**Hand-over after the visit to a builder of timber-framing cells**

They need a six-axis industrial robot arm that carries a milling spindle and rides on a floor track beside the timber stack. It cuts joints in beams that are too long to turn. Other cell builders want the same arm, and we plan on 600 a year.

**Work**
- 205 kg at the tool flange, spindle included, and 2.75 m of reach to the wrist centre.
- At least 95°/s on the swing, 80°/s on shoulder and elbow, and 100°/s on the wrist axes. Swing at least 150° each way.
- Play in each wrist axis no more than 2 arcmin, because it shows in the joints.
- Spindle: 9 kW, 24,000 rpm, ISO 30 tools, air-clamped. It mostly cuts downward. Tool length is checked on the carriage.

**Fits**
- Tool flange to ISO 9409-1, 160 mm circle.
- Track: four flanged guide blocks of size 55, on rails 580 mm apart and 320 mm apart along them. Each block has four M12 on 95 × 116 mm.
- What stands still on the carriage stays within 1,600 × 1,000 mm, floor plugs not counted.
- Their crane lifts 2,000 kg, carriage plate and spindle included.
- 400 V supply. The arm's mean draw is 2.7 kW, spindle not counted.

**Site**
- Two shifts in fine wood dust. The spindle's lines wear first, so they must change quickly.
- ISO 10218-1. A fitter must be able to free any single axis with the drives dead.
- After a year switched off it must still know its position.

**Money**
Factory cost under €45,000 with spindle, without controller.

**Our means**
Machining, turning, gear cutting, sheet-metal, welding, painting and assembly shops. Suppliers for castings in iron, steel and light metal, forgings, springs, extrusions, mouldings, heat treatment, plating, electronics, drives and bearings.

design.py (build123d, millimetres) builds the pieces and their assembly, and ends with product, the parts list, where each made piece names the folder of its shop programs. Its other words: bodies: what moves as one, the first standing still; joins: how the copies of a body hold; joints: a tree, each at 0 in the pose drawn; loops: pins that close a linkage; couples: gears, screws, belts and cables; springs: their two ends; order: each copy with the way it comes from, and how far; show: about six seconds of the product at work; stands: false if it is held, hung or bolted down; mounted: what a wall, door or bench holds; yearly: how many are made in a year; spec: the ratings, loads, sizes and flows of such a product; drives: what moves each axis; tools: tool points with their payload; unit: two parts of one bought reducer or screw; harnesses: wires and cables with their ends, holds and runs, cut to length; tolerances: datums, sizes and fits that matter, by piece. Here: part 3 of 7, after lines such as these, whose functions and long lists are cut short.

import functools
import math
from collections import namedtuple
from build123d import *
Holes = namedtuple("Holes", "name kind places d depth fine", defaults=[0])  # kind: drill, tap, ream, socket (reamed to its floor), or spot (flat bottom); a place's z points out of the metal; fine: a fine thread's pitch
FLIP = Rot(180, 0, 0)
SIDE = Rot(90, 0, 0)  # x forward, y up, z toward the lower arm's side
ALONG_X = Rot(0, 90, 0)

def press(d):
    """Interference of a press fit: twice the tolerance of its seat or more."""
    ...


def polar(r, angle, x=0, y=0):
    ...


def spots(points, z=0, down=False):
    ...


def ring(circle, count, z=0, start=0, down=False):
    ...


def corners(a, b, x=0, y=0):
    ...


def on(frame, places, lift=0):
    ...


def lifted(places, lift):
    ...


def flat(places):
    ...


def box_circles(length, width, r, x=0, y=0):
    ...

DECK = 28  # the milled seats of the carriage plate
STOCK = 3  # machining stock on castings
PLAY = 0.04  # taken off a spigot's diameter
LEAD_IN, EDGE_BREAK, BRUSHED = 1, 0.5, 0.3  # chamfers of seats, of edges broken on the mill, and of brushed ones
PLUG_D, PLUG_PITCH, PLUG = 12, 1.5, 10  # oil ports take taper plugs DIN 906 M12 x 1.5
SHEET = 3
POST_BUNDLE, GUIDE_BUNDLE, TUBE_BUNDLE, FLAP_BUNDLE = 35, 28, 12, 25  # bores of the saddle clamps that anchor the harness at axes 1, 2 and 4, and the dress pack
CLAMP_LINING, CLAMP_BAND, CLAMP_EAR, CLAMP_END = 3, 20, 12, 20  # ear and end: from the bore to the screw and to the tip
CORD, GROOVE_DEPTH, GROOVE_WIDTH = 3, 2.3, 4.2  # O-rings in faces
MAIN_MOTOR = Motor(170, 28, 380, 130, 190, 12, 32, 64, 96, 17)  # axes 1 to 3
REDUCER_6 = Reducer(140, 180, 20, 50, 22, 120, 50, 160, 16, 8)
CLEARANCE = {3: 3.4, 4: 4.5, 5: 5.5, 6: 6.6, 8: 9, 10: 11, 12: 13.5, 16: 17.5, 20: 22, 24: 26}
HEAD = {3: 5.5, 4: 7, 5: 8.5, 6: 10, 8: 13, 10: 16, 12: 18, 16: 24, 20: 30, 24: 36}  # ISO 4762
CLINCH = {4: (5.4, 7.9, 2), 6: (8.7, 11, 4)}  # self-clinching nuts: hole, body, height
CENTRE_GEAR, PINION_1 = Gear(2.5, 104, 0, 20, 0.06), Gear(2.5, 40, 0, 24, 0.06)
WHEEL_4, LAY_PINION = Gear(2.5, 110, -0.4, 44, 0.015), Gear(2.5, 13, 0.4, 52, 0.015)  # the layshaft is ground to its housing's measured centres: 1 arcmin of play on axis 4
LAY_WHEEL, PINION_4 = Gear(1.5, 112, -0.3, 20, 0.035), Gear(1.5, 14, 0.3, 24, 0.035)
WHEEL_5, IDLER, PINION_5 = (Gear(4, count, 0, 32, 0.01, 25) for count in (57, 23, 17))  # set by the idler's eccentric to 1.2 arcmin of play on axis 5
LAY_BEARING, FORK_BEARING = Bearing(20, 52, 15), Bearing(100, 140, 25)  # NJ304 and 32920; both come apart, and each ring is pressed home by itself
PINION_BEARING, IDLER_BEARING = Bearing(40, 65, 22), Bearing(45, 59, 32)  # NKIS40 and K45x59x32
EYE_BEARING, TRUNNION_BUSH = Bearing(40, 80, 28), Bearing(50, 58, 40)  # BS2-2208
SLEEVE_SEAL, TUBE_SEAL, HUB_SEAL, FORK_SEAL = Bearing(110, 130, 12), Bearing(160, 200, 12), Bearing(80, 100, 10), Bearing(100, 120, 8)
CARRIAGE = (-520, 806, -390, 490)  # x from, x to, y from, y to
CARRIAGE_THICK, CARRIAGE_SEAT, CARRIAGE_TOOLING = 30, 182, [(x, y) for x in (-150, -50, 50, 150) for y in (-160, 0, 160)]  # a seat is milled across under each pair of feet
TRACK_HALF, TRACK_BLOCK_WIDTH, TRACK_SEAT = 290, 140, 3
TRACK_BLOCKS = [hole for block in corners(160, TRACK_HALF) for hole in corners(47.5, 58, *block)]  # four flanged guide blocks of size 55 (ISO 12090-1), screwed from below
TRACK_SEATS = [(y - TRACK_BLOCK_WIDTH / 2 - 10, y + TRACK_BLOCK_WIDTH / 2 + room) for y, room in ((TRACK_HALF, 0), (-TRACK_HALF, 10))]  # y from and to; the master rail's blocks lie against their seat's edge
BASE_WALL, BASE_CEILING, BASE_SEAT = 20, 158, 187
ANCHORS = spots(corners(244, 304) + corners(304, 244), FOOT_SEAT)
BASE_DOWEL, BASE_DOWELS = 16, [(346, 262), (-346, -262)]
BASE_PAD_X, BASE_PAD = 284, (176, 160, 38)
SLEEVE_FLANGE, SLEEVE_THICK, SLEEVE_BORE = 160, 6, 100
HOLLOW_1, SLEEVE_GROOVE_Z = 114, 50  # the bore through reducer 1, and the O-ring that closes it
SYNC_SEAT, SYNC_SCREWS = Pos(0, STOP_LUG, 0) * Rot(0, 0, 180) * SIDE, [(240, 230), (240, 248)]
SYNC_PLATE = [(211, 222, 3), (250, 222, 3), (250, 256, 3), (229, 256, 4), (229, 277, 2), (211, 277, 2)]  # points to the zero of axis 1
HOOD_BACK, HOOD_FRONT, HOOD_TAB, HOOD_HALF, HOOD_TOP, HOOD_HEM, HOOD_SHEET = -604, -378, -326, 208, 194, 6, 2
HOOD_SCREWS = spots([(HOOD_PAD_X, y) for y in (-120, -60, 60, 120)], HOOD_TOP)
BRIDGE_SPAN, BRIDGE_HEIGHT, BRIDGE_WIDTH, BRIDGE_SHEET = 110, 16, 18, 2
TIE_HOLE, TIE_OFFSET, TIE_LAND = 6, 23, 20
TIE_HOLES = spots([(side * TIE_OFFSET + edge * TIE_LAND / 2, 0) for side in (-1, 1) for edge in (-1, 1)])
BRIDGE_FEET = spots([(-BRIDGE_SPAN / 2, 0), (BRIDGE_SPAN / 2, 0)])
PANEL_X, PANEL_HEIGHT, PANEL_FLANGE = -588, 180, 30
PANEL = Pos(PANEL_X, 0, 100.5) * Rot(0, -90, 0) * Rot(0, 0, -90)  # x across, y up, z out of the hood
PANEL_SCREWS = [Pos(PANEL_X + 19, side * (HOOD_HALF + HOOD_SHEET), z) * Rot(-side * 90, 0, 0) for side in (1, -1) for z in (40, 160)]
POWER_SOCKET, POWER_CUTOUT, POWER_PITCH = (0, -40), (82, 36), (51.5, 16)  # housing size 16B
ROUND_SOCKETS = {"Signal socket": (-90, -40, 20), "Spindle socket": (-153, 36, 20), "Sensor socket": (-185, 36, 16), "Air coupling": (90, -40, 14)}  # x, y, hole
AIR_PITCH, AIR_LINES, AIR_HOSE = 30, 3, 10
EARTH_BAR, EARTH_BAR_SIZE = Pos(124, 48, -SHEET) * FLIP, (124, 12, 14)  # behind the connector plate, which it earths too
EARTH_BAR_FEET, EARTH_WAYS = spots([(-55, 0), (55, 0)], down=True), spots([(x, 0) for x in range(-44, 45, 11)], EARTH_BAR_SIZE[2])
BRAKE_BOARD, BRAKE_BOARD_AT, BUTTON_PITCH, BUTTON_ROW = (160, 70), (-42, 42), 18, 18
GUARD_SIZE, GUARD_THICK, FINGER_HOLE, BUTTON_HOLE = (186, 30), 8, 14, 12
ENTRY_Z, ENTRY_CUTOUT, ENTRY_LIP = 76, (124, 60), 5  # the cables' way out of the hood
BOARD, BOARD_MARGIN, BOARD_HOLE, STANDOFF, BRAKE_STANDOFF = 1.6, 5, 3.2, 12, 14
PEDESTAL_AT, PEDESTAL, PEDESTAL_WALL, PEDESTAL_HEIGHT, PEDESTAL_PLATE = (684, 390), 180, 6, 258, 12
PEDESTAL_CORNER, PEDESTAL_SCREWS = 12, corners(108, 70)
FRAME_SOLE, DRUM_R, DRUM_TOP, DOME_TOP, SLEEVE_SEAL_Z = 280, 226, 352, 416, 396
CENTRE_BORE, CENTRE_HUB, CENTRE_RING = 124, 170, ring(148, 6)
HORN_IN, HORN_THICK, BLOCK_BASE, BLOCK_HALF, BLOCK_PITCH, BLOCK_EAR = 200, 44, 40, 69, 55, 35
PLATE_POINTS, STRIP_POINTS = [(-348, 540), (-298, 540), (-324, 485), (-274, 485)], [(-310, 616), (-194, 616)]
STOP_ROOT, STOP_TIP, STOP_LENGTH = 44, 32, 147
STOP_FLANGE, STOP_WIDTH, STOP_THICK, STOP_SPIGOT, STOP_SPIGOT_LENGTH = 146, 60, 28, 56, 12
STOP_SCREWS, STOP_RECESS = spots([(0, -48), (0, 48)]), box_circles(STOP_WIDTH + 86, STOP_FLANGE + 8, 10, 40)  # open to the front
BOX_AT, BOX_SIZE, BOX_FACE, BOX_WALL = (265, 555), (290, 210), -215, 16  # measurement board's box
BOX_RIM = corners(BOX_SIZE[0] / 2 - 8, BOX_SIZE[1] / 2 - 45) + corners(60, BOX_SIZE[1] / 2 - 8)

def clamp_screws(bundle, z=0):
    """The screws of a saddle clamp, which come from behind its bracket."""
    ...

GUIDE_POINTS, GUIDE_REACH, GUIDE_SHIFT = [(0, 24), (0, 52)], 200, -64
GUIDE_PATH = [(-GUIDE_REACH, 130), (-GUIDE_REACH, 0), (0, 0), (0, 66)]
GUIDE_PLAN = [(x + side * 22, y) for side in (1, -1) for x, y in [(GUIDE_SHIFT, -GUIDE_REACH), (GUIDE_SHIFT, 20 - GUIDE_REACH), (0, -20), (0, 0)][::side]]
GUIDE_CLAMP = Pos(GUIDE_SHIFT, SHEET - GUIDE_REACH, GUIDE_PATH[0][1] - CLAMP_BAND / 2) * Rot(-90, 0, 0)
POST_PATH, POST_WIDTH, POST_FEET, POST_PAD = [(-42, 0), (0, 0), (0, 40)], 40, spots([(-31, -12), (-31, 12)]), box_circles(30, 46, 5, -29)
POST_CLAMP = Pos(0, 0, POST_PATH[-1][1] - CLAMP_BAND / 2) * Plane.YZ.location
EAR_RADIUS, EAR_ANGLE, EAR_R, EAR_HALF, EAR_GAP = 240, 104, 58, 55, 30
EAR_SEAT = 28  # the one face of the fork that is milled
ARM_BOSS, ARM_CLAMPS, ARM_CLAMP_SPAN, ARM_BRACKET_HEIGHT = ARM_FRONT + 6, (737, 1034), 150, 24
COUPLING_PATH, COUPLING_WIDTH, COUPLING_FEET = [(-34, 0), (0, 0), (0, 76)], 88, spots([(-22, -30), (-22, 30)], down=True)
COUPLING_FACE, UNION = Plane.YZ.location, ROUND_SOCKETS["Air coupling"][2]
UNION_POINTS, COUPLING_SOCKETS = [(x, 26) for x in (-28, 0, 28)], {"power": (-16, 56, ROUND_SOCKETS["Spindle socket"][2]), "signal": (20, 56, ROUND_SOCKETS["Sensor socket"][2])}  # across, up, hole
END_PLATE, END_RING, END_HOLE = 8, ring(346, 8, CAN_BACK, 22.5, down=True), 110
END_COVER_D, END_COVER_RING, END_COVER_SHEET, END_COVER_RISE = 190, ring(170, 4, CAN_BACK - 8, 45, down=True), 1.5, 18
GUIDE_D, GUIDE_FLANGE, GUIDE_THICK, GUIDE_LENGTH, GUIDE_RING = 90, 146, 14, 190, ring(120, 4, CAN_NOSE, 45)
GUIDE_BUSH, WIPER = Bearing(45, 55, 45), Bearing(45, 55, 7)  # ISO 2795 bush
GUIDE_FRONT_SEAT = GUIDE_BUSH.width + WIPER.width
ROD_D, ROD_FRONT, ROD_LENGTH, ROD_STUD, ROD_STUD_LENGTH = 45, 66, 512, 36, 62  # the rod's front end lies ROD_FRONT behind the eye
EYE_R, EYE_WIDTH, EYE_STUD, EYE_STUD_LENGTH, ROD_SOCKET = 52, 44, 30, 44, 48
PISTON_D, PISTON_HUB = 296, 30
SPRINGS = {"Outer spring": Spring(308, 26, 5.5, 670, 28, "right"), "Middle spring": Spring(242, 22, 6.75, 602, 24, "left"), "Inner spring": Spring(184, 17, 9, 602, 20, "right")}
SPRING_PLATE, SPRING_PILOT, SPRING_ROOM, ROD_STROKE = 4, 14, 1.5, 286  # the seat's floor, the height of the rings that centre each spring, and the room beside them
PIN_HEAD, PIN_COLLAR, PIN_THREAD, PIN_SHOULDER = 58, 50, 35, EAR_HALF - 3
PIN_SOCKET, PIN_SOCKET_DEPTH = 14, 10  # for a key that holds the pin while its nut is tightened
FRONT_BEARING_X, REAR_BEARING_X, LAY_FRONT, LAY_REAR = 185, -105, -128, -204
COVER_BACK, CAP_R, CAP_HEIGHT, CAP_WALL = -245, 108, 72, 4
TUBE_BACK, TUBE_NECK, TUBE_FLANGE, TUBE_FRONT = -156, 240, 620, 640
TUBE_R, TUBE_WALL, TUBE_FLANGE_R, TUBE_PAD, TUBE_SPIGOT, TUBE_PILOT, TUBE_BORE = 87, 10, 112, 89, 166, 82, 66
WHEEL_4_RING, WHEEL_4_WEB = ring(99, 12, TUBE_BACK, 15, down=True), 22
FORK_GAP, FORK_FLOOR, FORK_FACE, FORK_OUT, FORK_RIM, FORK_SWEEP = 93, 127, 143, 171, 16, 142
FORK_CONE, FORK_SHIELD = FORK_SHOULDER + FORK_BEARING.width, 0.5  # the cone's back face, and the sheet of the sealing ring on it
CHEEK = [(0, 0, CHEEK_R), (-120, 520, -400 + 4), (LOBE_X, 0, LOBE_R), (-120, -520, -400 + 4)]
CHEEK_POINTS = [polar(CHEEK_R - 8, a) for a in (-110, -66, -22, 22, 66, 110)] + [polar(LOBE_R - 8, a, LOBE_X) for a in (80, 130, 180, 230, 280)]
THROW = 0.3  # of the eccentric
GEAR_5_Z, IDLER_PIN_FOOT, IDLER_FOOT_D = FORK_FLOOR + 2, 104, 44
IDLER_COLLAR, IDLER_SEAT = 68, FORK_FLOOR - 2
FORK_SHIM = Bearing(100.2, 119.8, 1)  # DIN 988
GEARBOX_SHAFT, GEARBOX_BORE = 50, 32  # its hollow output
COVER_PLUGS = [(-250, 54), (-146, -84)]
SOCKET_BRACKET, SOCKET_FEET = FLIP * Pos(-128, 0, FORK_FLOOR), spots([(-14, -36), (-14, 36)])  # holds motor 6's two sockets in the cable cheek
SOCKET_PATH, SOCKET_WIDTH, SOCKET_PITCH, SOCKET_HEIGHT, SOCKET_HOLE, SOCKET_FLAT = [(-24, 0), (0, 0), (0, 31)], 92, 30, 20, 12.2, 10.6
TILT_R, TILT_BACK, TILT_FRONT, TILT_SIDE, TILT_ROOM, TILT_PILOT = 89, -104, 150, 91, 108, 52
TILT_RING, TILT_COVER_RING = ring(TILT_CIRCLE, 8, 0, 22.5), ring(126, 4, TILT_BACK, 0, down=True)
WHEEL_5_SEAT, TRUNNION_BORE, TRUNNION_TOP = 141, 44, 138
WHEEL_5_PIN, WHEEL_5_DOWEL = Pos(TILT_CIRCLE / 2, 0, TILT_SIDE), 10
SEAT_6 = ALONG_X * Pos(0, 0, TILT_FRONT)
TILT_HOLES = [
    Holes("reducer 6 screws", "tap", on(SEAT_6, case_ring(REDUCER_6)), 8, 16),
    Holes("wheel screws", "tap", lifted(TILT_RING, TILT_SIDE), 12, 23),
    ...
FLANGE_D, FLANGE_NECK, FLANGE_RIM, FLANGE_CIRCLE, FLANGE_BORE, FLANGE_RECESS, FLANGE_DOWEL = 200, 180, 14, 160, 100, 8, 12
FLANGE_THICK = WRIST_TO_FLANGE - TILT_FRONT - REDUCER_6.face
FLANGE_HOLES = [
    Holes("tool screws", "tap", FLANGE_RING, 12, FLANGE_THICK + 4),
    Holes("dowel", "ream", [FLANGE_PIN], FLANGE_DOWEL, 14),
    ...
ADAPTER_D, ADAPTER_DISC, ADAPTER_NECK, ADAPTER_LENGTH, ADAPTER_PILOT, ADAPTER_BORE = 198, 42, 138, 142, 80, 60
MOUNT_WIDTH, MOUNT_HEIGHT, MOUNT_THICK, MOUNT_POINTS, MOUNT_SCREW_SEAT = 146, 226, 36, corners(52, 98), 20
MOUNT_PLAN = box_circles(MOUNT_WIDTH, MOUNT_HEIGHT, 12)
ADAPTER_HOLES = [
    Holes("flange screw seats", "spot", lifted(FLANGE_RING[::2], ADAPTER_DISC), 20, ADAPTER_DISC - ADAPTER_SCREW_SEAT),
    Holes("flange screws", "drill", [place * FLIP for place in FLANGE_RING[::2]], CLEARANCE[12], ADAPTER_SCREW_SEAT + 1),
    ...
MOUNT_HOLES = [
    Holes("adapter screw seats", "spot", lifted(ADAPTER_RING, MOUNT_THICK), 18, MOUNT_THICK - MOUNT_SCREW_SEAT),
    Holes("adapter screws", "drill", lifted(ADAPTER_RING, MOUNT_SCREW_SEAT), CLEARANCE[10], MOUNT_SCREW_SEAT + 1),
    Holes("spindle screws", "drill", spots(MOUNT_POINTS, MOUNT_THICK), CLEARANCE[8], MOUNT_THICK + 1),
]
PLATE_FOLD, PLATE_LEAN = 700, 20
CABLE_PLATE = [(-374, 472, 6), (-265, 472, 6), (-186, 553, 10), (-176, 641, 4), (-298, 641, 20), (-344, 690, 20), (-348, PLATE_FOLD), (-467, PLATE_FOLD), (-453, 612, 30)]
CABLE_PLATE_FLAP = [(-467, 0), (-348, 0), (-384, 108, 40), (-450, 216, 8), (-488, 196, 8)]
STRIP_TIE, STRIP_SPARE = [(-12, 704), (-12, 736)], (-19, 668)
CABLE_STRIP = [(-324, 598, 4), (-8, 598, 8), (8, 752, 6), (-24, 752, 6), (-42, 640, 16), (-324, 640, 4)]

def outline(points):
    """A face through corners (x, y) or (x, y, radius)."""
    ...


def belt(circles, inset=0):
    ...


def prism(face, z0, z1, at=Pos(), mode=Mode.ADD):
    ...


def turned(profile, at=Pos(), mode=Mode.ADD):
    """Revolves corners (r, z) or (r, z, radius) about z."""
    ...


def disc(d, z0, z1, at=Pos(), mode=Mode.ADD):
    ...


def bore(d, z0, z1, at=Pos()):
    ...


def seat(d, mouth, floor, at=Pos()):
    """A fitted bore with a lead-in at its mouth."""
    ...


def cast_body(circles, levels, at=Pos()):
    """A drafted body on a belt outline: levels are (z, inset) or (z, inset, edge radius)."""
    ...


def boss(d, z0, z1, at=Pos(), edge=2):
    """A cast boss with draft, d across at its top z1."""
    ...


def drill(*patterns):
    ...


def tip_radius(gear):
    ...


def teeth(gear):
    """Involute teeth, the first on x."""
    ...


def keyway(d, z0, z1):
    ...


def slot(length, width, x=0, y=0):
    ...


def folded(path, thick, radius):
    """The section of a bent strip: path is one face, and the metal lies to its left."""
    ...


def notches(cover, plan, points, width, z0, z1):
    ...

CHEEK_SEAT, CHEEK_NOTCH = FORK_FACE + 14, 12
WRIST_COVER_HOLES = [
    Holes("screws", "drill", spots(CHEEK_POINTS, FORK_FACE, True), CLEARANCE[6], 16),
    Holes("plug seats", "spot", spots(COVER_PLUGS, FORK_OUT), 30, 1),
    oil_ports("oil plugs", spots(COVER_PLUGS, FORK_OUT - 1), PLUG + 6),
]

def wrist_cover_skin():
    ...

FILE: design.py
@functools.cache
def wrist_cover_casting():
    with BuildPart() as casting:
        add(wrist_cover_skin())
        add(cast_body(CHEEK, [(FORK_FACE - 10, FORK_RIM - 0.5), (FORK_OUT - 7, FORK_RIM + 0.5, 3)]), mode=Mode.SUBTRACT)
        turned([(0, FORK_OUT - 8), (76, FORK_OUT - 8), (70, FORK_OUT - 3, 4), (0, FORK_OUT - 3)], mode=Mode.SUBTRACT)
        for place in spots(COVER_PLUGS):
            boss(22, FORK_OUT - 4, FORK_OUT - 3 - PLUG, place)
    return casting.part


def make_wrist_cover():
    with BuildPart() as cover:
        add(wrist_cover_casting())
        split(bisect_by=Plane.XY.offset(FORK_FACE), keep=Keep.TOP)
        notches(cover, CHEEK, CHEEK_POINTS, CHEEK_NOTCH, CHEEK_SEAT, FORK_OUT + 1)
        drill(*WRIST_COVER_HOLES)
    return cover.part


@functools.cache
def tilt_skin():
    with BuildPart() as skin:
        turned([(0, TILT_BACK - STOCK - 1), (76, TILT_BACK - STOCK + 1), (TILT_R, -60, 60), (TILT_R, TILT_FRONT + STOCK - 1), (0, TILT_FRONT + STOCK + 1)], ALONG_X * Rot(0, 0, 90))
        for side in (Pos(), FLIP):
            boss(108, 50, TILT_SIDE + STOCK, side, 0)
    return skin.part


@functools.cache
def tilt_room():
    with BuildPart() as room:
        prism(belt(box_circles(TILT_ROOM, TILT_ROOM, 20)), TILT_BACK - 60, 100, ALONG_X)
        turned([(0, 60), (50, 60), (REDUCER_6.case / 2 - 1.5, 80), (REDUCER_6.case / 2 - 1.5, TILT_FRONT + 60), (0, TILT_FRONT + 62)], ALONG_X)
        disc(TRUNNION_BORE, -TILT_SIDE - 30, -40)
    return room.part


def make_tilt_body():
    with BuildPart() as body:
        add(tilt_skin())
        add(tilt_room(), mode=Mode.SUBTRACT)
        bore(200, TILT_FRONT, TILT_FRONT + 10, ALONG_X)
        bore(200, TILT_BACK - 10, TILT_BACK, ALONG_X)
        seat(REDUCER_6.case, 0, -REDUCER_6.back - 2, SEAT_6)
        for side in (Pos(), FLIP):
            bore(120, TILT_SIDE, TILT_SIDE + 10, side)
            seat(TILT_PILOT, TILT_SIDE, TILT_SIDE - 6, side)
        drill(*TILT_HOLES)
    return body.part


# ================================================================ gears and shafts
def hollow(bore_d, profile):
    """Closes an outer profile round a bore with a lead-in at each end."""
    r, low, high = bore_d / 2, profile[0][1], profile[-1][1]
    return [*profile, (r + 0.5, high), (r, high - 0.5), (r, low + 0.5), (r + 0.5, low)]


def solid(profile):
    return [(0, profile[0][1]), *profile, (0, profile[-1][1])]


def land(d, z0, z1, low=0.0, high=0.0):
    """One diameter of a turned profile, with chamfers at its ends."""
    r = d / 2
    return ([(r - low, z0)] if low else []) + [(r, z0 + low), (r, z1 - high)] + ([(r - high, z1)] if high else [])


def cut_teeth(gear, z0, z1):
    prism(Face(Wire.make_circle(tip_radius(gear) + 1), [teeth(gear).outer_wire()]), z0, z1, mode=Mode.SUBTRACT)


def blank(gear, z0=0):
    return land(2 * tip_radius(gear) + 0.02, z0, z0 + gear.width)


CENTRE_GEAR_WEB = 11
CENTRE_GEAR_HOLES = [Holes("screws", "drill", lifted(CENTRE_RING, CENTRE_GEAR_WEB), CLEARANCE[8], CENTRE_GEAR_WEB + 1)]


def make_centre_gear():
    with BuildPart() as gear:
        turned(hollow(CENTRE_BORE, blank(CENTRE_GEAR)))
        seat(CENTRE_HUB, CENTRE_GEAR.width, CENTRE_GEAR_WEB)
        drill(*CENTRE_GEAR_HOLES)
        cut_teeth(CENTRE_GEAR, 0, CENTRE_GEAR.width)
    return gear.part


PINION_1_PROFILE = blank(PINION_1) + land(58, PINION_1.width, 86, high=1)


def make_swing_pinion():
    with BuildPart() as pinion:
        turned(hollow(MAIN_MOTOR.shaft - 0.02, PINION_1_PROFILE))
        keyway(MAIN_MOTOR.shaft, 0, PINION_1_PROFILE[-1][1])
        cut_teeth(PINION_1, 0, PINION_1.width)
    return pinion.part


WHEEL_4_SEAT = 4 + GROOVE_DEPTH  # the tube's pilot and an O-ring
WHEEL_4_PROFILE = blank(WHEEL_4) + land(HUB_SEAL.bore, WHEEL_4.width, TUBE_BACK - COVER_BACK, high=1.5)
WHEEL_4_HOLES = [Holes("tooling holes", "drill", ring(236, 4, WHEEL_4.width, 22.5), 10, WHEEL_4.width + 1),
                 Holes("lightening holes", "spot", ring(180, 8, WHEEL_4.width), 40, WHEEL_4.width + 0.5),
                 Holes("screw seats", "spot", spots(flat(WHEEL_4_RING), WHEEL_4.width), 18, WHEEL_4.width - WHEEL_4_WEB),
                 Holes("screws", "spot", spots(flat(WHEEL_4_RING), WHEEL_4_WEB), CLEARANCE[10], WHEEL_4_WEB + 0.5)]


def make_roll_wheel():
    with BuildPart() as wheel:
        turned(hollow(TUBE_BORE, WHEEL_4_PROFILE))
        seat(TUBE_PILOT, 0, WHEEL_4_SEAT)
        drill(*WHEEL_4_HOLES)
        cut_teeth(WHEEL_4, 0, WHEEL_4.width)
    return wheel.part


LAY_SEAT, LAY_SHRINK, LAY_SPAN, LAY_KEY = 26, 0.05, LAY_FRONT - LAY_REAR, 18  # the shrink fit alone carries 500 N m
LAY_TEETH_FROM = LAY_WHEEL.width + 3
LAYSHAFT_PROFILE = (land(LAY_BEARING.journal, -LAY_BEARING.width, 0, low=0.5) + land(LAY_SEAT + LAY_SHRINK, 0, LAY_TEETH_FROM, low=0.5) + blank(LAY_PINION, LAY_TEETH_FROM)
                    + land(LAY_SEAT, LAY_SPAN - 1, LAY_SPAN) + land(LAY_BEARING.journal, LAY_SPAN, LAY_SPAN + LAY_BEARING.width, high=0.5))
LAY_KEY_AT = Pos(LAY_SEAT / 2 - 4, 0, 12) * ALONG_X


def make_layshaft():
    with BuildPart() as shaft:
        turned(solid(LAYSHAFT_PROFILE))
        prism(belt(slot(LAY_KEY, 8)), 0, 5, LAY_KEY_AT, Mode.SUBTRACT)
        cut_teeth(LAY_PINION, LAY_TEETH_FROM, LAY_TEETH_FROM + LAY_PINION.width)
    return shaft.part


def make_lay_wheel():
    with BuildPart() as wheel:
        turned(hollow(LAY_SEAT, blank(LAY_WHEEL)))
        keyway(LAY_SEAT, 0, LAY_WHEEL.width)
        cut_teeth(LAY_WHEEL, 0, LAY_WHEEL.width)
    return wheel.part


SHANK_D, SHANK_LENGTH, SHANK_NECK = 17, 40, 6
PINION_4_KEY, PINION_4_KEY_AT = 32, Pos(SHANK_D / 2 - 3, 0, -SHANK_NECK - SHANK_LENGTH / 2) * ALONG_X
PINION_4_PROFILE = land(SHANK_D + press(SHANK_D), -SHANK_LENGTH - SHANK_NECK, 0, low=0.8) + blank(PINION_4)


def make_roll_pinion():
    with BuildPart() as pinion:
        turned(solid(PINION_4_PROFILE))
        prism(belt(slot(PINION_4_KEY, 5)), 0, 4, PINION_4_KEY_AT, Mode.SUBTRACT)
        cut_teeth(PINION_4, 0, PINION_4.width)
    return pinion.part


JOURNAL = land(TILT_PILOT - PLAY, TILT_SIDE - 5, TILT_SIDE, low=1) + land(FORK_BEARING.journal, TILT_SIDE, GEAR_5_Z, low=1.5)
WHEEL_5_PROFILE = JOURNAL + blank(WHEEL_5, GEAR_5_Z)
FORK_ABUTMENT, WHEEL_5_RECESS, WHEEL_5_RELIEF = 112, 152, (99.4, 4)  # the cone's shoulder, the recess round it that clears the cage, and the grinder's run-out
WHEEL_5_HOLES = [Holes("screw seats", "spot", lifted(TILT_RING, GEAR_5_Z + WHEEL_5.width), 20, GEAR_5_Z + WHEEL_5.width - WHEEL_5_SEAT),
                 Holes("screws", "drill", lifted(TILT_RING, WHEEL_5_SEAT), CLEARANCE[12], WHEEL_5_SEAT - TILT_SIDE + 1), Holes("dowel", "ream", [WHEEL_5_PIN * FLIP], WHEEL_5_DOWEL, 14)]


def make_bend_wheel():  # flange sealant on its face keeps the oil from passing its screws
    with BuildPart() as wheel:
        turned(solid(WHEEL_5_PROFILE))
        for inner, mouth, floor in ((WHEEL_5_RELIEF[0], FORK_CONE - WHEEL_5_RELIEF[1], FORK_CONE), (FORK_ABUTMENT, FORK_CONE, FORK_CONE + 2)):
            turned([(inner / 2, mouth), (WHEEL_5_RECESS / 2, mouth), (WHEEL_5_RECESS / 2, floor), (inner / 2, floor)], mode=Mode.SUBTRACT)
        drill(*WHEEL_5_HOLES)
        cut_teeth(WHEEL_5, GEAR_5_Z, GEAR_5_Z + WHEEL_5.width)
    return wheel.part


SHIM_SEAT = FORK_CONE + FORK_SHIELD + FORK_SHIM.width
TRUNNION_PROFILE = [*JOURNAL[:-1], (FORK_BEARING.journal / 2, SHIM_SEAT), *land(FORK_ABUTMENT, SHIM_SEAT, TRUNNION_TOP, high=1)]
TRUNNION_SEAT = TILT_SIDE + 30
TRUNNION_HOLES = [Holes("screw seats", "spot", lifted(TILT_RING, TRUNNION_TOP), 15, TRUNNION_TOP - TRUNNION_SEAT), Holes("screws", "drill", lifted(TILT_RING, TRUNNION_SEAT), CLEARANCE[8], 31)]


def make_cable_trunnion():
    with BuildPart() as trunnion:
        turned(hollow(TRUNNION_BORE, TRUNNION_PROFILE))
        drill(*TRUNNION_HOLES)
    return trunnion.part


def make_idler():  # its ground bore is the needles' outer raceway
    with BuildPart() as idler:
        turned(hollow(IDLER_BEARING.outside, blank(IDLER)))
        cut_teeth(IDLER, 0, IDLER.width)
    return idler.part


IDLER_END_PLAY, IDLER_STUB, IDLER_STUB_TOP, ECCENTRIC_WEB = 0.4, 30, 139, 8
ECCENTRIC_RIM = GEAR_5_Z + IDLER.width + IDLER_END_PLAY
ECCENTRIC_TOP, ECCENTRIC_FLOOR = ECCENTRIC_RIM + 2, IDLER_STUB_TOP + 0.4
ECCENTRIC_SEAT = ECCENTRIC_FLOOR + ECCENTRIC_WEB
IDLER_PIN_PROFILE = (land(IDLER_FOOT_D + 0.06, IDLER_PIN_FOOT, IDLER_SEAT, low=1) + land(IDLER_COLLAR, IDLER_SEAT, GEAR_5_Z)
                     + land(IDLER_STUB - 0.02, GEAR_5_Z, IDLER_STUB_TOP, high=1))
ECCENTRIC_PROFILE = land(IDLER_BEARING.bore, GEAR_5_Z, ECCENTRIC_RIM, low=0.5) + land(IDLER_COLLAR, ECCENTRIC_RIM, ECCENTRIC_TOP)
ECCENTRIC_HOLES = [Holes("screw seat", "spot", [Pos(THROW, 0, ECCENTRIC_TOP)], HEAD[16] + 1, ECCENTRIC_TOP - ECCENTRIC_SEAT), Holes("screw", "drill", [Pos(THROW, 0, ECCENTRIC_SEAT)], CLEARANCE[16], ECCENTRIC_WEB + 1),
                   Holes("spanner holes", "drill", ring(35, 2, ECCENTRIC_TOP, 90), 4, 4)]


def make_idler_pin():  # the screw through it pulls 130 kN, which keeps the collar shut on the cheek up to 1,600 N m; the peak tooth loads tilt it with 1,250
    with BuildPart() as pin:
        turned(hollow(CLEARANCE[16], IDLER_PIN_PROFILE))
    return pin.part


def make_idler_eccentric():  # turned with a pin spanner until both meshes close, then clamped; its throw is too small for tooth loads to turn it back
    with BuildPart() as eccentric:
        turned(solid(ECCENTRIC_PROFILE))
        seat(IDLER_STUB, GEAR_5_Z, ECCENTRIC_FLOOR, Pos(THROW, 0))
        drill(*ECCENTRIC_HOLES)
    return eccentric.part


PINION_5_KEY, PINION_5_KEY_AT = (70, 10, 8), Pos(GEARBOX_BORE / 2 - 5, 0, 22) * ALONG_X
PINION_5_SHANK, PINION_5_STEP = GEARBOX_BORE + 0.04, FORK_FLOOR - PINION_BEARING.width - 2  # the shrink fit alone carries 1,200 N m; the peak is 954
PINION_5_PROFILE = (land(PINION_5_SHANK, -20, PINION_5_STEP - 12, low=1) + land(PINION_BEARING.journal, PINION_5_STEP, FORK_FLOOR) + land(48, FORK_FLOOR, GEAR_5_Z) + blank(PINION_5, GEAR_5_Z))


def make_bend_pinion():
    with BuildPart() as pinion:
        turned(solid(PINION_5_PROFILE))
        prism(belt(slot(*PINION_5_KEY[:2])), 0, 6, PINION_5_KEY_AT, Mode.SUBTRACT)
        cut_teeth(PINION_5, GEAR_5_Z, GEAR_5_Z + PINION_5.width)
    return pinion.part


# ================================================================ turned and milled pieces
SLEEVE_PROFILE = land(SLEEVE_FLANGE, -SLEEVE_THICK, 0, low=0.5) + land(HOLLOW_1 - 0.16, 0, SLEEVE_GROOVE_Z + 10, high=1.5) + land(SLEEVE_SEAL.bore - PLAY, SLEEVE_GROOVE_Z + 10, DOME_TOP - BASE_SEAT, high=2)
SLEEVE_HOLES = [Holes("screws", "drill", ring(144, 4, -SLEEVE_THICK, 45, down=True), CLEARANCE[6], SLEEVE_THICK + 1)]


def make_cable_sleeve():
    with BuildPart() as sleeve:
        turned(hollow(SLEEVE_BORE, SLEEVE_PROFILE))
        turned(corners(GROOVE_DEPTH, GROOVE_WIDTH / 2, HOLLOW_1 / 2, SLEEVE_GROOVE_Z), mode=Mode.SUBTRACT)
        drill(*SLEEVE_HOLES)
    return sleeve.part


LINER_BORE, LINER_MOUTH, LINER_FLANGE = 54, 3, TUBE_BACK - WHEEL_4_SEAT
LINER_PROFILE = (land(TUBE_BORE - 0.2, COVER_BACK - 1, LINER_FLANGE, low=1) + land(TUBE_BORE + 6, LINER_FLANGE, LINER_FLANGE + GROOVE_DEPTH - 0.2)
                 + land(TUBE_BORE - 3, LINER_FLANGE + GROOVE_DEPTH - 0.2, TUBE_BACK + 46, high=0.5))
LINER_INSIDE = [(LINER_BORE / 2 + flare, z + side * back) for z, side in ((LINER_PROFILE[-1][1], -1), (LINER_PROFILE[0][1], 1))
                for flare, back in ((LINER_MOUTH, 0), (1, 2), (0, 7))[::-side]]


def make_cable_liner():  # keeps the wires off the hub and the cast bore; its flange lies between wheel and tube
    with BuildPart() as liner:
        turned(LINER_PROFILE + LINER_INSIDE)
    return liner.part


STOP_PIN_PROFILE = [*land(STOP_SPIGOT - PLAY, -STOP_SPIGOT_LENGTH, 0, low=1), *land(STOP_FLANGE, 0, STOP_THICK), (STOP_ROOT / 2 + 4, STOP_THICK),
                    *land(STOP_ROOT, STOP_THICK + 6, STOP_THICK + 26), (STOP_TIP / 2, STOP_LENGTH - 2), (STOP_TIP / 2 - 2, STOP_LENGTH)]
STOP_PIN_HOLES = [Holes("screws", "drill", lifted(STOP_SCREWS, STOP_THICK), CLEARANCE[20], STOP_THICK + 1)]


def make_stop_pin():
    """Its root yields at 10,600 N m, under 180 kN, and takes the stretched and loaded arm's 7.3 kJ in bending 40 degrees; the outer screw then carries 145 kN.
    It is renewed after a crash, with axis 1 at zero: it drops off its spigot and comes out forward."""
    with BuildPart() as pin:
        turned(solid(STOP_PIN_PROFILE))
        prism(outline(corners(STOP_WIDTH / 2, STOP_FLANGE)), -STOP_SPIGOT_LENGTH, STOP_LENGTH, mode=Mode.INTERSECT)
        drill(*STOP_PIN_HOLES)
    return pin.part


ROD_PROFILE = land(ROD_STUD, -ROD_STUD_LENGTH, -8, low=2) + land(31.6, -8, 0) + land(ROD_D - 0.06, 0, ROD_LENGTH, 1, 1.5)


def make_pull_rod():
    with BuildPart() as rod:
        turned(solid(ROD_PROFILE))
        bore(EYE_STUD, ROD_LENGTH - ROD_SOCKET, ROD_LENGTH)  # M30 x 2
        bore(EYE_STUD - 2, ROD_LENGTH - ROD_SOCKET - 8, ROD_LENGTH)
    return rod.part


EYE_PROFILE = land(EYE_STUD, -ROD_FRONT - EYE_STUD_LENGTH, -ROD_FRONT - 5, low=1.5) + land(27, -ROD_FRONT - 5, -ROD_FRONT)
EYE_PLAN = [(0, 0, EYE_R), (6 - ROD_FRONT - STOCK, 16, 6), (6 - ROD_FRONT - STOCK, -16, 6)]


def make_rod_eye():  # screwed into the rod with high-strength thread lock
    with BuildPart() as eye:
        add(slab_casting(EYE_PLAN, EYE_WIDTH))
        prism(outline(corners(ROD_FRONT, ROD_FRONT)), -EYE_WIDTH / 2, EYE_WIDTH / 2, mode=Mode.INTERSECT)
        turned(solid(EYE_PROFILE), ALONG_X)
        seat(EYE_BEARING.seat, EYE_WIDTH / 2, -EYE_BEARING.width / 2)
        bore(EYE_BEARING.outside - 8, -EYE_WIDTH, 0)
    return eye.part


PIN_END = -PIN_SHOULDER - 13
EYE_PIN_PROFILE = (land(PIN_THREAD, PIN_END, -PIN_SHOULDER + 1, low=1) + land(32.6, -PIN_SHOULDER + 1, -PIN_SHOULDER + 5) + land(EYE_BEARING.bore - 0.02, -PIN_SHOULDER + 5, EYE_BEARING.width / 2, low=1)
                   + land(PIN_COLLAR, EYE_BEARING.width / 2, EAR_GAP - 4) + land(PIN_HEAD - 0.02, EAR_GAP - 4, EAR_HALF + 1, 1, 1))
EYE_PIN_HOLES = [Holes("key socket", "drill", spots([(0, 0)], PIN_END, True), PIN_SOCKET, PIN_SOCKET_DEPTH + 4)]


def make_eye_pin():  # its nut clamps inner ring and spacer against the inner ear alone; the head floats in the outer ear, whatever the width of the cast fork
    with BuildPart() as pin:
        turned(solid(EYE_PIN_PROFILE))
        drill(*EYE_PIN_HOLES)
        hexagon(PIN_SOCKET + 0.1, PIN_END, PIN_END + PIN_SOCKET_DEPTH, Mode.SUBTRACT)
    return pin.part


EYE_SPACER_PROFILE = land(PIN_COLLAR, 0, EAR_SEAT - EYE_BEARING.width / 2, 0.5, 0.5)


def make_eye_spacer():
    with BuildPart() as spacer:
        turned(hollow(EYE_BEARING.bore + 0.2, EYE_SPACER_PROFILE))
    return spacer.part


SPRING_TRACKS = [(spring.outside / 2 - spring.wire - SPRING_ROOM, spring.outside / 2 + SPRING_ROOM) for spring in SPRINGS.values()]  # radii, from and to
PISTON_SEATS, PISTON_RIM = [-spring.seat for spring in SPRINGS.values()], SPRING_PILOT - SPRINGS["Middle spring"].seat
PISTON_PROFILE = land(PISTON_D, -PISTON_HUB - 10, PISTON_RIM, low=1) + land(2 * SPRING_TRACKS[-1][0] - 4, PISTON_RIM, 0, high=1)
SPRING_SEAT_PROFILE, SPRING_SEAT_BORE = land(PISTON_D, 0, SPRING_PLATE + SPRING_PILOT, low=1), GUIDE_D + 0.5
PISTON_HOLES = [Holes("vents", "drill", ring(116, 6), 6.8, PISTON_HUB + 11)]  # the air passes here as the piston moves
SPRING_SEAT_HOLES = [Holes("tooling holes", "drill", lifted(PISTON_HOLES[0].places, SPRING_PLATE + SPRING_PILOT), 6.8, SPRING_PLATE + SPRING_PILOT + 1)]


def spring_tracks(floors, top):
    for (inner, outer), floor in zip(SPRING_TRACKS, floors):
        turned([(inner, floor), (outer, floor), (outer, top), (inner, top)], mode=Mode.SUBTRACT)


def make_piston():
    with BuildPart() as piston:
        turned(hollow(ROD_STUD + 0.5, PISTON_PROFILE))
        spring_tracks(PISTON_SEATS, PISTON_RIM)
        bore(90, -PISTON_HUB - 10, -PISTON_HUB)
        drill(*PISTON_HOLES)
    return piston.part

def make_spring_seat():  # centred on the guide tube
    with BuildPart() as plate:
        turned(hollow(SPRING_SEAT_BORE, SPRING_SEAT_PROFILE))
        spring_tracks([SPRING_PLATE] * len(SPRINGS), SPRING_PLATE + SPRING_PILOT)
        drill(*SPRING_SEAT_HOLES)
    return plate.part


GUIDE_PROFILE = [(30, -GUIDE_LENGTH), (34, -GUIDE_LENGTH + 24), (34, -70), ((GUIDE_D - PLAY) / 2, -44), ((GUIDE_D - PLAY) / 2, 0), *land(GUIDE_FLANGE, 0, GUIDE_THICK, high=2)]
GUIDE_BORE = ROD_D + 3
GUIDE_HOLES = [Holes("screw seats", "spot", ring(120, 4, GUIDE_THICK, 45), 15, 5), Holes("screws", "drill", ring(120, 4, GUIDE_THICK - 5, 45), CLEARANCE[8], 10)]


def make_guide_tube():
    with BuildPart() as tube:
        turned(hollow(GUIDE_BORE, GUIDE_PROFILE))
        seat(GUIDE_BUSH.seat, GUIDE_THICK, GUIDE_THICK - GUIDE_FRONT_SEAT)
        seat(GUIDE_BUSH.seat, -GUIDE_LENGTH, GUIDE_BUSH.width - GUIDE_LENGTH)
        drill(*GUIDE_HOLES)
    return tube.part


BLOCK_WIDTH = TRUNNION_BUSH.width
BLOCK_PLAN = [(BLOCK_BASE + STOCK - 2, -BLOCK_HALF + 2, 2), (BLOCK_BASE + STOCK - 2, BLOCK_HALF - 2, 2), (BLOCK_BASE - BLOCK_EAR + 12, BLOCK_HALF - 2, 2), (BLOCK_BASE - BLOCK_EAR + 4, 46, -6), (0, 0, 39),
              (BLOCK_BASE - BLOCK_EAR + 4, -46, -6), (BLOCK_BASE - BLOCK_EAR + 12, -BLOCK_HALF + 2, 2)]
BLOCK_SCREW_SEAT = 22
BLOCK_HOLES = [Holes("screw seats", "spot", on(ALONG_X, spots([(0, -BLOCK_PITCH), (0, BLOCK_PITCH)], BLOCK_BASE - BLOCK_SCREW_SEAT - 6, True)), 26, 6),
               Holes("screws", "drill", on(ALONG_X, spots([(0, -BLOCK_PITCH), (0, BLOCK_PITCH)], BLOCK_BASE - BLOCK_SCREW_SEAT, True)), CLEARANCE[16], BLOCK_SCREW_SEAT + 1)]


def slab_casting(plan, width):
    return cast_body(plan, [(-width / 2 - STOCK, 0.8), (0, 0), (width / 2 + STOCK, 0.8)])


def make_bearing_block():
    with BuildPart() as block:
        add(slab_casting(BLOCK_PLAN, BLOCK_WIDTH))
        prism(outline(corners(50, BLOCK_HALF + 1, BLOCK_BASE - 50)), -BLOCK_WIDTH / 2, BLOCK_WIDTH / 2, mode=Mode.INTERSECT)
        seat(TRUNNION_BUSH.seat, BLOCK_WIDTH / 2, -BLOCK_WIDTH)
        drill(*BLOCK_HOLES)
    return block.part


FLANGE_PROFILE = land(FLANGE_NECK, -FLANGE_THICK, -FLANGE_RIM, low=1) + land(FLANGE_D, -FLANGE_RIM, 0, 1, 1)


def make_tool_flange():
    with BuildPart() as flange:
        turned(solid(FLANGE_PROFILE))
        seat(FLANGE_BORE, 0, -FLANGE_RECESS)
        seat(REDUCER_6.pilot, -FLANGE_THICK, -FLANGE_THICK + 6)
        drill(*FLANGE_HOLES)
    return flange.part


ADAPTER_PROFILE = (land(FLANGE_BORE - PLAY, -6, 0, low=1) + land(ADAPTER_D, 0, ADAPTER_DISC, 1, 7) + land(ADAPTER_NECK, ADAPTER_DISC, ADAPTER_LENGTH, high=1)
                   + land(ADAPTER_PILOT - PLAY, ADAPTER_LENGTH, ADAPTER_LENGTH + 5, high=1))


def make_spindle_adapter():
    with BuildPart() as adapter:
        turned(hollow(ADAPTER_BORE, ADAPTER_PROFILE))
        drill(*ADAPTER_HOLES)
    return adapter.part


def make_spindle_mount():
    with BuildPart() as mount:
        prism(belt(MOUNT_PLAN), 0, MOUNT_THICK)
        chamfer(mount.edges().filter_by(Plane.XY), EDGE_BREAK)
        seat(ADAPTER_PILOT, 0, 6)
        drill(*MOUNT_HOLES)
    return mount.part


# ================================================================ plate and sheet
def pierce(d, places, depth=30):
    with Locations(*places):
        Cylinder(d / 2, 2 * depth, mode=Mode.SUBTRACT)


def break_edges(sheet, thick):
    """Breaks the cut edges on both faces of a sheet."""
    sides = {}
    for face in sheet.faces():
        for edge in face.edges():
            sides.setdefault(edge, []).append(face.normal_at(edge @ 0.5))
    chamfer([edge for edge, normals in sides.items() if abs(normals[0].dot(normals[-1])) < 0.01 and abs(edge.length - thick) > 0.01], BRUSHED)


CARRIAGE_PLAN = box_circles(CARRIAGE[1] - CARRIAGE[0], CARRIAGE[3] - CARRIAGE[2], 10, sum(CARRIAGE[:2]) / 2, sum(CARRIAGE[2:]) / 2)
CARRIAGE_HOLES = [Holes("tooling holes", "drill", spots(CARRIAGE_TOOLING, CARRIAGE_THICK), 10, CARRIAGE_THICK + 1), Holes("anchor bolts", "tap", spots(flat(ANCHORS), DECK), 24, DECK + 7),
                  Holes("pedestal screws", "tap", on(Pos(*PEDESTAL_AT), spots(PEDESTAL_SCREWS, CARRIAGE_THICK)), 10, CARRIAGE_THICK + 4),
                  Holes("guide block screws", "tap", spots(TRACK_BLOCKS, TRACK_SEAT, True), 12, CARRIAGE_THICK + 1), Holes("dowels", "ream", spots(BASE_DOWELS, DECK), BASE_DOWEL, DECK + 1)]


def make_carriage_plate():
    with BuildPart() as plate:
        prism(belt(CARRIAGE_PLAN), 0, CARRIAGE_THICK)
        for x in (-BASE_PAD_X, BASE_PAD_X):
            prism(outline(corners(CARRIAGE_SEAT / 2, CARRIAGE[3], x)), DECK, CARRIAGE_THICK, mode=Mode.SUBTRACT)
        for low, high in TRACK_SEATS:
            prism(outline(corners(CARRIAGE[1], (high - low) / 2, 0, (low + high) / 2)), 0, TRACK_SEAT, mode=Mode.SUBTRACT)
        below, _, seats, above = plate.edges().filter_by(Plane.XY).group_by(Axis.Z)
        chamfer([*below, *above, *seats.filter_by(Axis.X)], EDGE_BREAK)
        drill(*CARRIAGE_HOLES)
    return plate.part


HOOD_PATH = [(-HOOD_HALF, HOOD_HEM), (-HOOD_HALF, HOOD_TOP), (HOOD_HALF, HOOD_TOP), (HOOD_HALF, HOOD_HEM)]
HOOD_TAB_HALF = 170
HOOD_TAB_PLAN = [(HOOD_FRONT, -HOOD_TAB_HALF), (HOOD_TAB, -HOOD_TAB_HALF, 8), (HOOD_TAB, HOOD_TAB_HALF, 8), (HOOD_FRONT, HOOD_TAB_HALF)]


def make_connector_hood():
    with BuildPart() as hood:
        prism(folded(HOOD_PATH, HOOD_SHEET, HOOD_SHEET), HOOD_BACK, HOOD_FRONT, Plane.YZ.location)
        prism(outline(HOOD_TAB_PLAN), HOOD_TOP, HOOD_TOP + HOOD_SHEET)
        break_edges(hood, HOOD_SHEET)
        pierce(CLEARANCE[8], HOOD_SCREWS)
        pierce(CLEARANCE[6], PANEL_SCREWS)
    return hood.part


TRAY_FLOOR, TRAY_WALL = HOOD_HEM + 1, HOOD_FRONT - 3
TRAY_PATH = [(HOOD_BACK, TRAY_FLOOR - HOOD_SHEET), (TRAY_WALL, TRAY_FLOOR - HOOD_SHEET), (TRAY_WALL, HOOD_TOP)]
ENTRY = Pos(TRAY_WALL, 0, ENTRY_Z) * Plane.YZ.location  # x across, y up, z toward the base


def make_hood_tray():  # floor and front wall, seam welded into the hood
    with BuildPart() as tray:
        prism(folded(TRAY_PATH, HOOD_SHEET, HOOD_SHEET), -HOOD_HALF, HOOD_HALF, SIDE)
        fillet(tray.edges().filter_by(Axis.X).group_by(Axis.Z)[-1], HOOD_SHEET)
        prism(belt(box_circles(*ENTRY_CUTOUT, 16)), -HOOD_SHEET, 0, ENTRY, Mode.SUBTRACT)
        break_edges(tray, HOOD_SHEET)
    return tray.part


BEND = 4
PANEL_PATH = [(HOOD_HALF, -PANEL_FLANGE), (HOOD_HALF, 0), (-HOOD_HALF, 0), (-HOOD_HALF, -PANEL_FLANGE)]
*BUTTONS, _, ENABLE_BUTTON = [((k - 3.5) * BUTTON_PITCH, BUTTON_ROW) for k in range(8)]
GUARD = Pos(BRAKE_BOARD_AT[0], BRAKE_BOARD_AT[1] + BUTTON_ROW)
GUARD_PLAN, GUARD_SCREWS = box_circles(*GUARD_SIZE, 6), spots([(side * (GUARD_SIZE[0] / 2 - 8), 0) for side in (-1, 1)])
BRAKE_POSTS = corners(BRAKE_BOARD[0] / 2 - BOARD_MARGIN, BRAKE_BOARD[1] / 2 - BOARD_MARGIN)
AIR_POINTS = [(ROUND_SOCKETS["Air coupling"][0] + k * AIR_PITCH, ROUND_SOCKETS["Air coupling"][1]) for k in range(AIR_LINES)]
PANEL_ROUNDS = ([ROUND_SOCKETS[name] for name in ("Signal socket", "Spindle socket", "Sensor socket")] + [(*p, ROUND_SOCKETS["Air coupling"][2]) for p in AIR_POINTS]
                + [(BRAKE_BOARD_AT[0] + x, BRAKE_BOARD_AT[1] + y, BUTTON_HOLE) for x, y in (*BUTTONS, ENABLE_BUTTON)])
PANEL_HOLES = [Holes("power socket", "drill", spots(corners(*POWER_PITCH, *POWER_SOCKET)), CLINCH[4][0], 4), Holes("standoffs", "drill", on(Pos(*BRAKE_BOARD_AT), spots(BRAKE_POSTS)), 4.2, 4),
               Holes("hood screws", "drill", on(PANEL.inverse(), PANEL_SCREWS, -HOOD_SHEET), CLINCH[6][0], 4), Holes("guard screws", "drill", on(GUARD, GUARD_SCREWS), CLINCH[4][0], 4),
               Holes("earth bar", "drill", on(EARTH_BAR, EARTH_BAR_FEET, SHEET), CLEARANCE[4], 4)]


def make_connector_plate():
    with BuildPart() as plate:
        prism(folded(PANEL_PATH, SHEET, BEND), -PANEL_HEIGHT / 2, PANEL_HEIGHT / 2, SIDE)
        prism(belt(box_circles(*POWER_CUTOUT, 3, *POWER_SOCKET)), -SHEET, 0, mode=Mode.SUBTRACT)
        for x, y, d in PANEL_ROUNDS:
            pierce(d, [Pos(x, y)])
        drill(*PANEL_HOLES)
    return plate.part


GASKET, GASKET_SET = 1.5, 1.2  # as cut, and as squeezed


def make_button_membrane():  # seals the buttons, which end 1 mm behind the plate's face
    with BuildPart() as membrane:
        prism(belt(GUARD_PLAN), 0, GASKET)
        pierce(CLEARANCE[4], GUARD_SCREWS)
    return membrane.part


GUARD_HOLES = [Holes("screws", "drill", lifted(GUARD_SCREWS, GUARD_THICK), CLEARANCE[4], GUARD_THICK + 1),
               Holes("wells", "drill", spots([(x, 0) for x, _ in (*BUTTONS, ENABLE_BUTTON)], GUARD_THICK), FINGER_HOLE, GUARD_THICK + 1)]


def make_button_guard():  # only a fingertip reaches a button, 10 mm down its well
    with BuildPart() as guard:
        prism(belt(GUARD_PLAN), 0, GUARD_THICK)
        drill(*GUARD_HOLES)
    return guard.part


def make_box_cover():
    with BuildPart() as cover:
        prism(belt(box_circles(*BOX_SIZE, 36)), 0, SHEET)
        pierce(CLEARANCE[6], spots(BOX_RIM))
    return cover.part


def make_box_gasket():
    with BuildPart() as gasket:
        prism(belt(box_circles(*BOX_SIZE, 36)), 0, GASKET)
        prism(belt(box_circles(*BOX_SIZE, 36), BOX_WALL), 0, GASKET, mode=Mode.SUBTRACT)
        pierce(CLEARANCE[6], spots(BOX_RIM))
    return gasket.part


def make_wrist_gasket():
    with BuildPart() as gasket:
        prism(belt(CHEEK), 0, GASKET)
        prism(belt(CHEEK, FORK_RIM), 0, GASKET, mode=Mode.SUBTRACT)
        pierce(CLEARANCE[6], spots(CHEEK_POINTS))
    return gasket.part


END_PLATE_PLAN = [(*polar(192, 22.5 + 45 * k), 60) for k in range(8)]
END_PLATE_HOLES = [Holes("cover screws", "tap", spots(flat(END_COVER_RING), END_PLATE), 6, END_PLATE + 3)]


def make_end_plate():
    with BuildPart() as plate:
        prism(outline(END_PLATE_PLAN), 0, END_PLATE)
        pierce(END_HOLE, [Pos()])
        break_edges(plate, END_PLATE)
        pierce(CLEARANCE[10], spots(flat(END_RING)))
        drill(*END_PLATE_HOLES)
    return plate.part


END_COVER_PATH = [(END_COVER_D / 2, END_COVER_RISE), (72, END_COVER_RISE), (40, 0), (0, 0)]


def make_end_cover():
    with BuildPart() as cover:
        revolve(SIDE * folded(END_COVER_PATH, END_COVER_SHEET, 6), Axis.Z)
        pierce(CLEARANCE[6], spots(flat(END_COVER_RING)))
    return cover.part


FLAP = Pos(0, PLATE_FOLD, -BEND) * Rot(-PLATE_LEAN, 0, 0) * Pos(0, 0, BEND)
FLAP_CLAMP = Pos(-448, 140, SHEET) * Rot(0, 0, 30)


def make_cable_plate():
    with BuildPart() as plate:
        prism(outline(CABLE_PLATE), 0, SHEET)
        fold = plate.faces().sort_by(Axis.Y)[-1]
        chamfer(plate.edges().filter_by(Plane.XY).sort_by(Axis.Y)[:-2], BRUSHED)
        revolve(fold, Axis((0, PLATE_FOLD, -BEND), (-1, 0, 0)), PLATE_LEAN)
        with BuildPart(mode=Mode.PRIVATE) as flap:
            prism(outline(CABLE_PLATE_FLAP), 0, SHEET)
            chamfer(flap.edges().filter_by(Plane.XY).sort_by(Axis.Y)[2:], BRUSHED)
        add(FLAP * flap.part)
        pierce(CLEARANCE[8], spots(PLATE_POINTS + STRIP_POINTS))
        pierce(CLEARANCE[6], on(FLAP * FLAP_CLAMP, clamp_screws(FLAP_BUNDLE)))
    return plate.part


def make_sync_plate():
    with BuildPart() as plate:
        prism(outline(SYNC_PLATE), 0, SHEET)
        pierce(CLEARANCE[5], spots(SYNC_SCREWS))
    return plate.part


def make_cable_strip():
    with BuildPart() as strip:
        prism(outline(CABLE_STRIP), 0, SHEET)
        break_edges(strip, SHEET)
        pierce(CLEARANCE[8], spots(STRIP_POINTS))
        pierce(TIE_HOLE, spots([*STRIP_TIE, STRIP_SPARE]))
    return strip.part


def clamp_head(bundle, place):
    """The cross head of a bracket, which takes a saddle clamp."""
    prism(belt(box_circles(bundle + 2 * CLAMP_END, CLAMP_BAND, 4)), -SHEET, 0, place)
    pierce(CLEARANCE[6], on(place, clamp_screws(bundle)), SHEET)


def make_cable_guide():
    with BuildPart() as guide:
        prism(folded(GUIDE_PATH, SHEET, BEND), -120, 120, Plane.YZ.location)
        prism(outline(GUIDE_PLAN), -200, 200, mode=Mode.INTERSECT)
        pierce(CLEARANCE[8], on(SIDE, spots(GUIDE_POINTS)), 5)
        clamp_head(GUIDE_BUNDLE, GUIDE_CLAMP)
    return guide.part


def socket_cutout():
    """For an M12 panel socket (IEC 61076-2); the flat keeps it from turning."""
    with BuildSketch() as cutout:
        Circle(SOCKET_HOLE / 2)
        split(bisect_by=Plane.YZ.offset(SOCKET_FLAT - SOCKET_HOLE / 2), keep=Keep.BOTTOM)
    return cutout.face()


def make_socket_bracket():
    socket_hole = socket_cutout()
    with BuildPart() as bracket:
        prism(folded(SOCKET_PATH, BRIDGE_SHEET, BEND), -SOCKET_WIDTH / 2, SOCKET_WIDTH / 2, SIDE)
        pierce(CLEARANCE[6], SOCKET_FEET)
        for side in (-1, 1):
            prism(socket_hole, 0, BRIDGE_SHEET, Pos(0, side * SOCKET_PITCH / 2, SOCKET_HEIGHT) * Rot(0, -90, 0), Mode.SUBTRACT)
    return bracket.part


COUPLING_HOLES = [Holes("nuts", "drill", COUPLING_FEET, CLINCH[6][0], 4)]


def make_coupling_bracket():
    with BuildPart() as bracket:
        prism(folded(COUPLING_PATH, SHEET, BEND), -COUPLING_WIDTH / 2, COUPLING_WIDTH / 2, SIDE)
        pierce(UNION, on(COUPLING_FACE, spots(UNION_POINTS)), SHEET)
        for x, y, d in COUPLING_SOCKETS.values():
            pierce(d, [COUPLING_FACE * Pos(x, y)], SHEET)
        drill(*COUPLING_HOLES)
    return bracket.part


def make_harness_post():
    with BuildPart() as post:
        prism(folded(POST_PATH, SHEET, BEND), -POST_WIDTH / 2, POST_WIDTH / 2, SIDE)
        pierce(CLEARANCE[6], POST_FEET)
        clamp_head(POST_BUNDLE, POST_CLAMP)
    return post.part


SADDLE_FOOT, SADDLE_TAIL = math.sqrt((TUBE_R - TUBE_WALL) ** 2 - (BRIDGE_WIDTH / 2) ** 2), 24  # its edges bear on the bore
SADDLE_PATH = [(26, SADDLE_FOOT), (-22, SADDLE_FOOT), (-22 - SADDLE_FOOT + SADDLE_TAIL, SADDLE_TAIL), (-155, SADDLE_TAIL)]
SADDLE_CLAMP = Pos(SADDLE_PATH[-1][0] + CLAMP_BAND / 2, 0, SADDLE_TAIL - SHEET) * FLIP * Rot(0, 0, 90)  # its screws are reached through the forearm's window
SADDLE_HOLES = [Holes("nut", "drill", [Pos(0, 0, SADDLE_FOOT)], CLINCH[6][0], 4)]


def make_cable_saddle():
    with BuildPart() as saddle:
        prism(folded(SADDLE_PATH, SHEET, BEND), -BRIDGE_WIDTH / 2, BRIDGE_WIDTH / 2, SIDE)
        clamp_head(TUBE_BUNDLE, SADDLE_CLAMP)
        drill(*SADDLE_HOLES)
    return saddle.part


def hat(span, top, height):
    return [(-span / 2 - 9, 0), (-top / 2, 0), (-top / 2, height), (top / 2, height), (top / 2, 0), (span / 2 + 9, 0)]


BRIDGE_PATH, ARM_BRACKET_PATH = hat(BRIDGE_SPAN, BRIDGE_SPAN - 26, BRIDGE_HEIGHT), hat(ARM_CLAMP_SPAN, ARM_CLAMP_SPAN - 36, ARM_BRACKET_HEIGHT)


def make_tie_bridge():
    with BuildPart() as bridge:
        prism(folded(BRIDGE_PATH, BRIDGE_SHEET, BRIDGE_SHEET), -BRIDGE_WIDTH / 2, BRIDGE_WIDTH / 2, SIDE)
        pierce(CLEARANCE[6], BRIDGE_FEET)
        pierce(TIE_HOLE, lifted(TIE_HOLES, BRIDGE_HEIGHT))
    return bridge.part


ARM_BRACKET_HOLES = [Holes("nuts", "drill", spots([(-ARM_CLAMP_SPAN / 2, 0), (ARM_CLAMP_SPAN / 2, 0)], down=True), CLINCH[6][0], 4)]


def make_arm_bracket():
    with BuildPart() as bracket:
        prism(folded(ARM_BRACKET_PATH, SHEET, BEND), -BRIDGE_WIDTH / 2, BRIDGE_WIDTH / 2, SIDE)
        pierce(TIE_HOLE, lifted(TIE_HOLES, ARM_BRACKET_HEIGHT))
        drill(*ARM_BRACKET_HOLES)
    return bracket.part


SHELF = Pos(0, PEDESTAL / 2, 0) * Rot(-90, 0, 0) * Rot(0, 0, 180)  # the pedestal's back: x toward the robot, y up
SHELF_SCREWS, JUNCTION_AT, VALVE_AT = [(-40, 190), (40, 190)], (143, 212), (246, 162)
